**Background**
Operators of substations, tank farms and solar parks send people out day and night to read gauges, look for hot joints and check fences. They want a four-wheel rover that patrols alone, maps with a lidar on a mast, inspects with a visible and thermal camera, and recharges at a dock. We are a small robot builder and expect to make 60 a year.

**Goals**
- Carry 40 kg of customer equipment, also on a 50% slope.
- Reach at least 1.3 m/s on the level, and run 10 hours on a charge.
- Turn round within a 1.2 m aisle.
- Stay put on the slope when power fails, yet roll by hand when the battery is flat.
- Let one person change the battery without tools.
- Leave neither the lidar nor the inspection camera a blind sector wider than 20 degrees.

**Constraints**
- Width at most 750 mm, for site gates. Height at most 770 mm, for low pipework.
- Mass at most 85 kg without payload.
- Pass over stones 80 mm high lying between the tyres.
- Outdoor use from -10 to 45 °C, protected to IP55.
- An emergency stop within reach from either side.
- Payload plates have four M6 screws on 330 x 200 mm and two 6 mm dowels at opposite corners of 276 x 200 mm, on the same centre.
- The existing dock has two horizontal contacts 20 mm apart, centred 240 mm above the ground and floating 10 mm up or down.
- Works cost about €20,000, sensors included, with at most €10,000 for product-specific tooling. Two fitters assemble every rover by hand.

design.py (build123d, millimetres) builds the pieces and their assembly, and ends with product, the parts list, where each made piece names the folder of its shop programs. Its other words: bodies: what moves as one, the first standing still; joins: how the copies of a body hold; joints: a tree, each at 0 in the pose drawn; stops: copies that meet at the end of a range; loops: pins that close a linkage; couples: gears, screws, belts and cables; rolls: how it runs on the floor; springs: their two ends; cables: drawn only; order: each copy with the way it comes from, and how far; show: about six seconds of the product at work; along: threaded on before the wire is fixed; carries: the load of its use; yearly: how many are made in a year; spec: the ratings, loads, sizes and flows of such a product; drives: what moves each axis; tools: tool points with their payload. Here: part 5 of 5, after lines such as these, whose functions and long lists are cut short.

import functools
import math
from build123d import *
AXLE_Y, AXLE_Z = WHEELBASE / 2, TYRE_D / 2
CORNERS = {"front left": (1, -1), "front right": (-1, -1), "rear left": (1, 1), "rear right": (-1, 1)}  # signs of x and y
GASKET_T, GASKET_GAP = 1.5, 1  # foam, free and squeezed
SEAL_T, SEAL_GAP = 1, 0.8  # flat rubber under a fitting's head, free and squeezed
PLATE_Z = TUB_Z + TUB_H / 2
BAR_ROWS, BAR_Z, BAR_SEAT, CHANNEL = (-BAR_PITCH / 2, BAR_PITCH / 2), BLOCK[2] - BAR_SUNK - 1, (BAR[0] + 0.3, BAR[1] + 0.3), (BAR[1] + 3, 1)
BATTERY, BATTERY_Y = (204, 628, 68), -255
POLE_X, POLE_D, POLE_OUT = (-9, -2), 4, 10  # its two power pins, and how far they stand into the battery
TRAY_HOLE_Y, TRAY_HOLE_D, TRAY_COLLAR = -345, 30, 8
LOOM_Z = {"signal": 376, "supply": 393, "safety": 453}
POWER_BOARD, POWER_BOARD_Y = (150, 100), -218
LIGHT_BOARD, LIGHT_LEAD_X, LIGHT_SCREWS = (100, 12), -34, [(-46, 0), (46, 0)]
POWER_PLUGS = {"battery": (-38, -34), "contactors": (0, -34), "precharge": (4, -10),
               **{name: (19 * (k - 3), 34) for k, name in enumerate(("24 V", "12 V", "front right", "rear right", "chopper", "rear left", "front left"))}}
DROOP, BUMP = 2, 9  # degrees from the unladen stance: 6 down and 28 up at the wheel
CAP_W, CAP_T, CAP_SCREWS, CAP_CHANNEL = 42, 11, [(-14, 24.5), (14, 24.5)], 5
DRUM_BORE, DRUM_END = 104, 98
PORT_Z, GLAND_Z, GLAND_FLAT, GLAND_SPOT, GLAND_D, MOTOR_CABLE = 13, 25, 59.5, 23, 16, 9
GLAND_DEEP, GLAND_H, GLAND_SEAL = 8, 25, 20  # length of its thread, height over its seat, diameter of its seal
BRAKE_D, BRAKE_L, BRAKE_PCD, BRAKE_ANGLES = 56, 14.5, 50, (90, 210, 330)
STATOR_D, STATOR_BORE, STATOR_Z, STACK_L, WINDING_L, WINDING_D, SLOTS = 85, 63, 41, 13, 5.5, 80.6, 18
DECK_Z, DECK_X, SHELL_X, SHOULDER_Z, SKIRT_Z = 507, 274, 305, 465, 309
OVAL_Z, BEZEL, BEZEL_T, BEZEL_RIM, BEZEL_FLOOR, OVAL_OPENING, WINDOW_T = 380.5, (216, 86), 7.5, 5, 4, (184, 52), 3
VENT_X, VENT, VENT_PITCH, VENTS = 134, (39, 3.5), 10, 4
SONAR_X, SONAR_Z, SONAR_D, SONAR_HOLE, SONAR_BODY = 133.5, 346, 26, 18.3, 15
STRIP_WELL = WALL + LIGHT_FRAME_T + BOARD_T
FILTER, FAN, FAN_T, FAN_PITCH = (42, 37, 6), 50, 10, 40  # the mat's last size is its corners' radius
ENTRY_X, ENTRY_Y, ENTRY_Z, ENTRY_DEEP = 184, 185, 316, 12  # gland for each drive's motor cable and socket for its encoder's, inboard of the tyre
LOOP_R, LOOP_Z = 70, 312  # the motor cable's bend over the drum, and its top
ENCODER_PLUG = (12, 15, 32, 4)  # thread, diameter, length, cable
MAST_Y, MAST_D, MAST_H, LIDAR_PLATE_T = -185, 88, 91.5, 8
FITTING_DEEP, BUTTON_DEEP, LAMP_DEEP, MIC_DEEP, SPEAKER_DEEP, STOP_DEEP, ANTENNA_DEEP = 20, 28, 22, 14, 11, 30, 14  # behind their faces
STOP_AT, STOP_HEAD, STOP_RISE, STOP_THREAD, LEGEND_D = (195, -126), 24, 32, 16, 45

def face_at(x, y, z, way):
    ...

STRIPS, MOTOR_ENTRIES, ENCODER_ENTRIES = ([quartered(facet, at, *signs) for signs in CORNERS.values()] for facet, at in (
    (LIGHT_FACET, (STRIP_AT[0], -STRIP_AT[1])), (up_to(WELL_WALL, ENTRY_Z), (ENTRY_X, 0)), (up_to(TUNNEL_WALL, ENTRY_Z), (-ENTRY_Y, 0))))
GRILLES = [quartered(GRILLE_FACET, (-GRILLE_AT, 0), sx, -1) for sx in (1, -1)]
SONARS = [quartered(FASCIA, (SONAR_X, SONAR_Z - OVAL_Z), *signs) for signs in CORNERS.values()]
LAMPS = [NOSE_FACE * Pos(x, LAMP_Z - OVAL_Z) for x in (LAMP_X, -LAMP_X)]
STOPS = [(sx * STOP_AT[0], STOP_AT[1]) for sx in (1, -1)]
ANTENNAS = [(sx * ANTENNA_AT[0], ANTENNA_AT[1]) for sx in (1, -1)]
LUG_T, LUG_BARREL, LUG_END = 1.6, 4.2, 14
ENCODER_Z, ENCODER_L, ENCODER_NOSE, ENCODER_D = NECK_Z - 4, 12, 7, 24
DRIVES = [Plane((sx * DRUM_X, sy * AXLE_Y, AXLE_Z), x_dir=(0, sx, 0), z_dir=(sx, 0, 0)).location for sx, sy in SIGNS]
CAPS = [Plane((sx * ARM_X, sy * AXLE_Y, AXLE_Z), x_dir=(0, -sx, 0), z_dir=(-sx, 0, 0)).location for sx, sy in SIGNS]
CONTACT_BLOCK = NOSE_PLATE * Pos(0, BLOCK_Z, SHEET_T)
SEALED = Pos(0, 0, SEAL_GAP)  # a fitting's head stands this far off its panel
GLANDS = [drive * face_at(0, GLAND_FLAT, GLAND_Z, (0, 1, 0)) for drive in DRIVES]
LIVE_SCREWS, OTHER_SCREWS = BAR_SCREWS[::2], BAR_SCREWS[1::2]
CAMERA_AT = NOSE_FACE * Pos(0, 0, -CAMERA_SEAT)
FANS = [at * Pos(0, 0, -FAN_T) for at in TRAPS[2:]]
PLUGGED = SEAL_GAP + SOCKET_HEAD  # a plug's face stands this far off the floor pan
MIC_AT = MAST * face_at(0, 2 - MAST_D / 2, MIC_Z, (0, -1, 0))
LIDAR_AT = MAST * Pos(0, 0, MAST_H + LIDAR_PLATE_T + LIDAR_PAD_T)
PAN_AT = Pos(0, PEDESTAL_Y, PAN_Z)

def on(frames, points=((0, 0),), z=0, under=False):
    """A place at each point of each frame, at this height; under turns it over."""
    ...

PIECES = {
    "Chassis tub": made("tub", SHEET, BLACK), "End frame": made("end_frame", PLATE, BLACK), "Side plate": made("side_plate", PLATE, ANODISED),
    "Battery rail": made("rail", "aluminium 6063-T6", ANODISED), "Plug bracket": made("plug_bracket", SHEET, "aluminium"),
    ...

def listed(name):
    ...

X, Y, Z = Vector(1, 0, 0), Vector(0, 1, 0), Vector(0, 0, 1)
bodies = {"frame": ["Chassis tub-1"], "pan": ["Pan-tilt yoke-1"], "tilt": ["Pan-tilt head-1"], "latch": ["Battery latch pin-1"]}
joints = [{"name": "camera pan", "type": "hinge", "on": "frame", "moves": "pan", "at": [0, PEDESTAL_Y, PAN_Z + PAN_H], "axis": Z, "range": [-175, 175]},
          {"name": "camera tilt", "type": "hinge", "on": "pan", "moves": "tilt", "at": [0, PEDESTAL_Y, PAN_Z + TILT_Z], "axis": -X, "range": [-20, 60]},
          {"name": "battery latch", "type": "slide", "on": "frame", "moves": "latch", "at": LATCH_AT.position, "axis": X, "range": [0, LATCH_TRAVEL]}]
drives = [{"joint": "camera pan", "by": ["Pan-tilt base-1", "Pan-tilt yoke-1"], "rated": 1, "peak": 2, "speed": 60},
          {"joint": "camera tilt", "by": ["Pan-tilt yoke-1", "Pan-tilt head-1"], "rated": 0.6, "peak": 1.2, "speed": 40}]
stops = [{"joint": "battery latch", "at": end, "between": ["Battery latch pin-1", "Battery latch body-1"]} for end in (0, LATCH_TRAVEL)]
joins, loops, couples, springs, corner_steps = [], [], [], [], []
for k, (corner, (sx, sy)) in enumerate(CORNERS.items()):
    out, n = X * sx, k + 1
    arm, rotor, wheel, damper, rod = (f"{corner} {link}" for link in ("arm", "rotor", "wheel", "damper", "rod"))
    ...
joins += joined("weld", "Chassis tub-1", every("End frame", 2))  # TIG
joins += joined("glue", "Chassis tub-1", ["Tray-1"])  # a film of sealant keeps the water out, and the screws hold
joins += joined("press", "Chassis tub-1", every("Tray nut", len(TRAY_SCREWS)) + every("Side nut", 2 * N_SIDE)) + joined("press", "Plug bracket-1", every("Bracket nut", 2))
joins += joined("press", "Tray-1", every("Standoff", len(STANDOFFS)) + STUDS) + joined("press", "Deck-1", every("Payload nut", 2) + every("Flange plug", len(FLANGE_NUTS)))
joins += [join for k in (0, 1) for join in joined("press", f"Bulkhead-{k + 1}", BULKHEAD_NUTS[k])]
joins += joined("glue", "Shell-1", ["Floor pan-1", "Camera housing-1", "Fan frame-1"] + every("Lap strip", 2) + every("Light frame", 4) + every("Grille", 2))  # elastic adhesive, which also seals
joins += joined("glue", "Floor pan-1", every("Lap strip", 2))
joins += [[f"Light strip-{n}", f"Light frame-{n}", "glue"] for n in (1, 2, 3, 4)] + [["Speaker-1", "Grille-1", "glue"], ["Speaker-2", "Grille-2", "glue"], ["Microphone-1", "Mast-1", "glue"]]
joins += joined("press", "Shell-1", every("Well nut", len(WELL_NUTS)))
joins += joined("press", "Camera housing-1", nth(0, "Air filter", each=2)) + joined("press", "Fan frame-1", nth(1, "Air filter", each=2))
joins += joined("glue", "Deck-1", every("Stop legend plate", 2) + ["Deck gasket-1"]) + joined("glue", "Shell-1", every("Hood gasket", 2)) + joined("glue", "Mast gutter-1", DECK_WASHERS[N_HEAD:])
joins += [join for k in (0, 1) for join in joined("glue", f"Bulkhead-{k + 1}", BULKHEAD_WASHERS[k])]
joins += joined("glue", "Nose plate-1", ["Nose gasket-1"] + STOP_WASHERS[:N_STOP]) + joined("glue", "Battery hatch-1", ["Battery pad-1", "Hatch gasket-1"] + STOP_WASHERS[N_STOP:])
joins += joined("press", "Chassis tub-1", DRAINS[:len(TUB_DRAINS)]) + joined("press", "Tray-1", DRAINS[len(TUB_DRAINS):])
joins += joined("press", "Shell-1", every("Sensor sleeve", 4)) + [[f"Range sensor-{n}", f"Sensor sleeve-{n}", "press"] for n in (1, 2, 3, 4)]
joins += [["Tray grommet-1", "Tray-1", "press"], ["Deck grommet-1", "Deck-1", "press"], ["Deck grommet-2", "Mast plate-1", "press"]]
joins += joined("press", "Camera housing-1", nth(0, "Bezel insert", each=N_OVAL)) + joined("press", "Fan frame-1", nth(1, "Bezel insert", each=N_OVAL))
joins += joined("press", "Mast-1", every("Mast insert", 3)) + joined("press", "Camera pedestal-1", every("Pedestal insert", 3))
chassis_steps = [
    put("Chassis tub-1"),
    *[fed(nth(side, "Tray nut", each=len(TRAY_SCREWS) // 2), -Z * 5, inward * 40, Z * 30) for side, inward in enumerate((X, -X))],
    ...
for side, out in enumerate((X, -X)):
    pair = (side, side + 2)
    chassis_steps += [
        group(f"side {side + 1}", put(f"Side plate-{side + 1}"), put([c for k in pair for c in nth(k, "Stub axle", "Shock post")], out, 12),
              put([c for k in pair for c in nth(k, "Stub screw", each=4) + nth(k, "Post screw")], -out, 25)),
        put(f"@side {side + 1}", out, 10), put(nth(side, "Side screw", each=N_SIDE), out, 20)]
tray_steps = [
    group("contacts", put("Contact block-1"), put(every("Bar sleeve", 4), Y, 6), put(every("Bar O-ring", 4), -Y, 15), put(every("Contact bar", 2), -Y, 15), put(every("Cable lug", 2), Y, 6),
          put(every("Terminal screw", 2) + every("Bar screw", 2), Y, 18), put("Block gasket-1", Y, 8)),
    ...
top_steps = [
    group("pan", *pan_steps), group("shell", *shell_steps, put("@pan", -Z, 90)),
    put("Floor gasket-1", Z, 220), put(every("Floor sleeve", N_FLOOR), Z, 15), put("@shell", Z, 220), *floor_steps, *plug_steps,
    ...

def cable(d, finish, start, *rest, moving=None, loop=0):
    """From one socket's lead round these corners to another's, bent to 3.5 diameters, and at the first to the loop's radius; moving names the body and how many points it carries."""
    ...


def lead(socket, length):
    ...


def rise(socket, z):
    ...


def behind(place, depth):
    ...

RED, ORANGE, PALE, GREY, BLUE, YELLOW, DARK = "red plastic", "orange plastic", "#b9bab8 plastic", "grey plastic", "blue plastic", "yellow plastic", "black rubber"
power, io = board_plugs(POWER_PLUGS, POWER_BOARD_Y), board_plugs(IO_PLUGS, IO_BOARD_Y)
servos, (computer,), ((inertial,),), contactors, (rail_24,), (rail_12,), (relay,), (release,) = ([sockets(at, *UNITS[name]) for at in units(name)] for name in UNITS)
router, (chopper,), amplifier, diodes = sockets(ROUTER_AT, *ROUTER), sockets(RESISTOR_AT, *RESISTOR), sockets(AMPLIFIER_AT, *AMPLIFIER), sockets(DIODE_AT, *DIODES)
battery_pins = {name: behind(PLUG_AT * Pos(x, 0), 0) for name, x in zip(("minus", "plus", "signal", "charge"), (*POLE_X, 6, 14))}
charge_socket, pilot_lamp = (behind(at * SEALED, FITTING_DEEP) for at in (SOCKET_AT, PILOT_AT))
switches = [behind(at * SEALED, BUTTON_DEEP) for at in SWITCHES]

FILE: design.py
lugs = [at * face_at(LUG_END - 5, 0, LUG_BARREL / 2, (1, 0, 0)) for at in on(CONTACT_BLOCK, LIVE_SCREWS, GASKET_GAP, under=True)]
FRONT_DUCT, SIDE_DUCT = POWER_BOARD_Y + POWER_PLUGS["chopper"][1], 124
PAST_TRAP = (VENT_X + FAN / 2 + 9, 391)  # where a range sensor's cable goes down beside the water trap
LOW, MIDDLE, (SIGNAL, SUPPLY, SAFETY) = 369, 400, LOOM_Z.values()  # heights at which the looms run

# Rails
#   48 V   battery, 60 A fuse, woken by a push on the panel's main switch and put to sleep by the next -> power board (2 x 6 mm2) -> 5 A fuses -> both converters
#   bus    48 V through both contactors in series, 32 A, 60 A peak -> 15 A fuses -> four servo drives (2 x 2.5 mm2); 25 A fuse -> brake chopper (2 x 2.5 mm2)
#   24 V   converter, 6 A -> computer, and safety relay -> contactor coils, the drives' logic and brake outputs, and the release pack's charger
#   12 V   converter, 8 A -> IO board and router; the router feeds lidar and pan-tilt camera by PoE, the computer its USB devices with 5 V
#   charge 54.6 V, 15 A from the nose's bars or socket -> a diode and a 20 A fuse each -> the battery's charge pins; neither inlet is live from the pack or from the other
#          below 5 degrees the charge pins feed only the battery's heating film
# Loads and inputs
#   each wheel motor (12 A, 30 A peak), its Hall sensors and its brake (24 V, 0.3 A to release, 0.06 A to hold): the corner's servo drive, by the pale cable
#     (3 x 1.5, 2 x 0.5 and 5 x 0.14 mm2), which passes the floor pan in a gland and is plugged at the drive
#   each encoder: the same drive, by the black cable from the arm's cap, which is plugged at the floor pan
#   both stop buttons: the safety relay, by a yellow cable each; the drives ramp down at 2 m/s2, and after 0.8 s it drops their safe torque off and both contactors, and the brakes close
#   the inertial unit limits the speed to 0.5 m/s on slopes over 20 %, where the brakes' 46 N m close without a ramp if the battery fails
#   reset button: the safety relay, by a yellow cable; with both mirror contacts shut it precharges the bus through 100 ohms for 1.5 s, and only then closes the contactors
#   brake release button: the release pack, whose own cells open all four brakes only while it is held, through diodes and the grey cable, and only with the contactors open
#   the drives: CAN from the IO board, led through the safety relay and from drive to drive in the grey control cable
#   spot lamps, light boards, fans, pilot lamp, range sensors, main and start switch, the reset button's second pole, the battery's CAN: the IO board, by a black cable each
#   depth camera, inertial unit, amplifier, IO board: the computer's USB; speakers and microphone: the amplifier; antennas: the router
cables = [
    *[cable(5, finish, lead(battery_pins[pole], BATTERY_Y - TRAY_HOLE_Y), (x, TRAY_HOLE_Y, 415), rise(power["battery"] * Pos(3.6 * way, 0), 415))
      for finish, pole, x, way in zip((DARK, RED), ("minus", "plus"), POLE_X, (-1, 1))],
    cable(6, RED, lead(battery_pins["charge"], BATTERY_Y - diodes[2].position.Y), rise(diodes[2], battery_pins["charge"].position.Z)),
    cable(6, RED, lead(charge_socket, 12), rise(diodes[1], PLATE_Z)),
    *[cable(2.6, finish, lead(lug, 30), lug.position + Vector(60, 36, 0), rise(diodes[0] * Pos(y / 5, 0), lug.position.Z)) for finish, lug, y in zip((DARK, RED), lugs, BAR_ROWS)],
    cable(7, RED, rise(contactors[0][2], 385), rise(contactors[1][0], 385)),
    cable(6, RED, rise(power["chopper"], chopper.position.Z), lead(chopper, 38)),
    cable(5, RED, rise(power["24 V"], 385), (-SIDE_DUCT - 8, FRONT_DUCT, 385), (-SIDE_DUCT - 8, -115, SUPPLY), (-SIDE_DUCT - 8, 265, SUPPLY), rise(rail_24[0], SUPPLY)),
    cable(5, RED, rise(power["12 V"], SUPPLY), (-SIDE_DUCT, FRONT_DUCT, SUPPLY), (-SIDE_DUCT, 228, SUPPLY), (20, 228, SUPPLY), rise(rail_12[0], SUPPLY)),
    cable(4, ORANGE, rise(rail_24[1], LOW), (-82, 255, LOW), (-82, 135, LOW), (-50, 75, LOW), rise(computer[0], LOW)),
    cable(4, ORANGE, rise(rail_24[2], MIDDLE), rise(relay[6], MIDDLE)),
    cable(4, ORANGE, rise(rail_12[1], LOW), (82, 255, LOW), (82, 135, LOW), rise(io["12 V"], LOW)),
    cable(4, ORANGE, rise(rail_12[2], 430), lead(router[3], 105)),
    cable(4, GREY, rise(io["safety"], MIDDLE), rise(relay[0], MIDDLE)),
    cable(5, GREY, rise(relay[1], 437), (servos[2][2].position.X, 230, 437), rise(servos[2][2], 437)),
    cable(5, GREY, rise(servos[0][2], 392), (165, -18, 392), (-165, -18, MIDDLE), rise(servos[1][2], MIDDLE)),
    cable(4, DARK, lead(battery_pins["signal"], BATTERY_Y - TRAY_HOLE_Y), (6, TRAY_HOLE_Y, 392), (SIDE_DUCT, TRAY_HOLE_Y, 392), (SIDE_DUCT, -250, SIGNAL), (SIDE_DUCT, 154, SIGNAL), rise(io["battery"], SIGNAL)),
    cable(3, DARK, lead(pilot_lamp, 20), (2, TRAY_HOLE_Y - 9, 262), (2, TRAY_HOLE_Y - 9, 392), (-SIDE_DUCT, TRAY_HOLE_Y, 392), (-SIDE_DUCT, -250, SIGNAL), (-SIDE_DUCT, 154, SIGNAL), rise(io["pilot lamp"], SIGNAL)),
    cable(4, DARK, rise(io["switches"], 420), (24, 245, 420), (24, 345, 420), lead(switches[1], 30)),
    cable(4, YELLOW, rise(relay[7], SAFETY + 8), (SIDE_DUCT, 250, SAFETY + 8), (SIDE_DUCT, 150, SAFETY), (SIDE_DUCT, power["precharge"].position.Y, SAFETY), rise(power["precharge"], SAFETY)),
    cable(4, YELLOW, rise(relay[8], MIDDLE), lead(switches[2] * Pos(0, -5), 22)),
    cable(4, GREY, rise(release[1], 360), rise(servos[3][2], 360)),
    cable(3, DARK, rise(release[0], 428), (-SIDE_DUCT, 30, 428), (-SIDE_DUCT, 345, 428), lead(switches[3], 30)),
    *[cable(3, DARK, lead(switches[1] * Pos(6 * way, 0), 16), lead(switches[1 + way], 16)) for way in (-1, 1)],
    cable(4, BLUE, rise(computer[1], LOW), rise(inertial, LOW)),
    cable(4, BLUE, rise(computer[2], LOW), rise(io["USB"], LOW)),
    cable(4, BLUE, rise(computer[3], LOW), (10, -128, LOW), lead(amplifier[2], 24)),
    cable(4, BLUE, rise(computer[4], LOW), (30, 145, LOW), lead(router[4], 25)),
    cable(4, BLUE, rise(computer[5], LOW), (50, -110, LOW), (85, -150, LOW), (85, -330, OVAL_Z), lead(behind(CAMERA_AT, 0), 35)),
    cable(5, BLUE, lead(router[2], 25), rise(behind(PAN_AT, -6), 480)),
    cable(5, BLUE, lead(router[1], 30), (-30, 150, 470), (-SIDE_DUCT, 150, SAFETY), (-SIDE_DUCT, MAST_Y, SAFETY), rise(behind(LIDAR_AT, -6), SAFETY)),
    cable(3, DARK, lead(amplifier[1], 45), (-10, -149, 470), (5.5, MAST_Y, 485), (5.5, MAST_Y, MIC_AT.position.Z), lead(behind(MIC_AT, MIC_DEEP), 12))]

for k, (side, sx) in enumerate((("left", 1), ("right", -1))):
    coil, stud, _ = contactors[1 - k][::-sx]
    coil_lane, stop_lane = (SIDE_DUCT + 8) * sx, (SIDE_DUCT + 16) * sx
    cables += [cable(7, RED, rise(power["contactors"] * Pos(3.6 * sx, 0), MIDDLE), rise(stud, MIDDLE)),
               cable(4, YELLOW, rise(relay[4 + k], SAFETY), (coil_lane, 270, SAFETY), (coil_lane, coil.position.Y, SAFETY), rise(coil, SAFETY)),
               cable(4, YELLOW, rise(relay[2 + k], SAFETY - 8), (stop_lane, 240, SAFETY - 8), (stop_lane, 150, SAFETY), (stop_lane, STOP_AT[1], SAFETY), rise(behind(Pos(*STOPS[k], DECK_Z) * SEALED, STOP_DEEP), SAFETY)),
               cable(5, GREY, rise(servos[k][::sx][3], 360), rise(servos[k + 2][::sx][3], 360)),
               cable(3, DARK, lead(router[::-sx][0], 25), rise(behind(Pos(*ANTENNAS[k], DECK_Z) * SEALED, ANTENNA_DEEP), router[0].position.Z)),
               cable(3, DARK, lead(amplifier[::-sx][0], 30), (205 * sx, -134, MIDDLE), lead(behind(GRILLES[k], SPEAKER_DEEP), 25)),
               cable(3, DARK, rise(io[f"fan {side}"], 406), (110 * sx, 250, 406), (110 * sx, 345, 406), lead(behind(FANS[k], 0), 20)),
               cable(3, DARK, rise(io[f"rear range {side}"], 412), (118 * sx, 245, 412), *[(PAST_TRAP[0] * sx, PAST_TRAP[1], z) for z in (412, SONAR_Z)], lead(behind(SONARS[k + 2], FITTING_DEEP), 14)),
               cable(3, DARK, rise(io[f"rear light {side}"], 418), (150 * sx, 240, 418), lead(behind(STRIPS[k + 2] * Pos(LIGHT_LEAD_X, 0), STRIP_WELL), 22))]
    front = {"front range": [*[(PAST_TRAP[0] * sx, -PAST_TRAP[1], z) for z in (392, SONAR_Z)], lead(behind(SONARS[k], FITTING_DEEP), 14)], "spot": [lead(behind(LAMPS[k] * SEALED, LAMP_DEEP), 10)],
             "front light": [lead(behind(STRIPS[k] * Pos(LIGHT_LEAD_X, 0), STRIP_WELL), 22)]}
    for lane, (name, end) in enumerate(front.items(), 1):
        plug, x = io[f"{name} {side}"], (SIDE_DUCT + 6 * lane) * sx
        cables.append(cable(3, DARK, rise(plug, SIGNAL), (x, plug.position.Y, SIGNAL), (x, -250, SIGNAL), (x + 20 * (lane - 1) * sx, -345, 392), *end))

# The pale cable's loop stays inboard of the tyre, which rises into the well at full bump
# Its two glands are set 145 apart along it, so that it bends to no less than 35 from full droop to full bump
# Inside each drum the pale cable parts into the leads of brake and Hall sensors, and three phases of 1.5 mm2
DRUM_LEADS = [(2.4, DARK, [(-1.5, DRUM_BORE / 2, GLAND_Z - 2), (-1.5, BRAKE_D / 2, GLAND_Z - 2)]),
              *[(2.4, finish, [(x, DRUM_BORE / 2, GLAND_Z + up), (x, r, GLAND_Z + up), (x, r, STATOR_Z - WINDING_L + z)])
                for finish, x, up, r, z in ((BLUE, 1.5, -2, 36, -1.2), *[(RED, x, 1.5, 40, 1.3) for x in (-2.6, 0, 2.6)])]]
for k, (corner, (sx, sy)) in enumerate(CORNERS.items()):
    encoder, supply, _, _, motor = servos[k][::sx]
    level, gland, cap = 414 + 5 * sy, GLANDS[k] * Pos(0, 0, SEAL_GAP - GLAND_DEEP), CAPS[k].position.X - sx * (CAP_T - 2.5) / 2
    encoder_plug, encoder_socket = ENCODER_ENTRIES[k] * Pos(0, 0, PLUGGED + ENCODER_PLUG[2] - 8), behind(ENCODER_ENTRIES[k] * SEALED, ENTRY_DEEP)
    through_gland = [(MOTOR_ENTRIES[k] * SEALED * Pos(0, 0, z)).position for z in (GLAND_H + 5, -GLAND_DEEP - 26)]
    head = behind(DRIVES[k], ENCODER_L + SEAL_GAP - ENCODER_Z)
    cables += [cable(6, RED, rise(power[corner], level), (supply.position.X, FRONT_DUCT, level), rise(supply, level)),
               cable(MOTOR_CABLE, PALE, rise(gland, LOOP_Z), *through_gland, (ENTRY_X * sx, 78 * sy, 385), rise(motor, 385), moving=(f"{corner} arm", 2), loop=LOOP_R),
               cable(4, DARK, lead(head, abs(head.position.X - cap)), (cap, AXLE_Y * sy, 240), (137 * sx, 222 * sy, 275), (172 * sx, 200 * sy, 290), lead(encoder_plug, 28), moving=(f"{corner} arm", 5)),
               cable(4, DARK, lead(encoder_socket, 16), (89 * sx, ENTRY_Y * sy, LOW), (encoder.position.X, 120 * sy, LOW), rise(encoder, LOW))]
    for d, finish, way in DRUM_LEADS:
        *start, end = (Plane(DRIVES[k]).from_local_coords(point) for point in way)
        cables.append(cable(d, finish, start, [end], moving=(f"{corner} arm", 4)))

product = {
    "name": "Outdoor inspection rover, four-wheel skid-steer mobile robot",
    "yearly": 60,
    "pieces": {listed(name): piece for name, piece in PIECES.items()},
    "bodies": bodies,
    "joins": joins,
    "joints": joints,
    "loops": loops,
    "stops": stops,
    "couples": couples,
    "springs": springs,
    "drives": drives,
    "rolls": {"along": -Y, "wheels": [[f"{corner} wheel", f"Tyre-{k + 1}"] for k, corner in enumerate(CORNERS)]},
    "cables": cables,
    "order": chassis_steps + corner_steps + tray_steps + top_steps,
    "tools": [{"on": "Deck-1", "at": [0, 0, DECK_Z], "payload_kg": 40}],
    "carries": [{"on": ["Deck-1"], "newtons": 400}],
    "show": [{"move": {"roll": 700}, "seconds": 2},
             {"move": {"camera pan": 120, "camera tilt": 45}, "seconds": 1.2},
             {"move": {"camera pan": -120, "camera tilt": -10}, "seconds": 1.5},
             {"move": {"front left arm": BUMP, "rear right arm": BUMP}, "seconds": 0.5},
             {"move": {"front left arm": 0, "rear right arm": 0, "camera pan": 0, "camera tilt": 0}, "seconds": 0.8},
             {"move": {"roll": 0}, "seconds": 1.5}],
    # Mean draw: (92 W of computer, sensors and lamps + 6 of brakes + 15 of logic and coils) / 0.9, and 44 for driving 70 % of the time; 0.9 x 1920 Wh last 10.2 h
    "spec": {"size": [670, 873, None], "grams": 75000, "volts": 48, "watts": 170, "run_hours": 10, "ip": 55, "use": "vehicle, outdoor", "celsius": [-10, 45]},
}
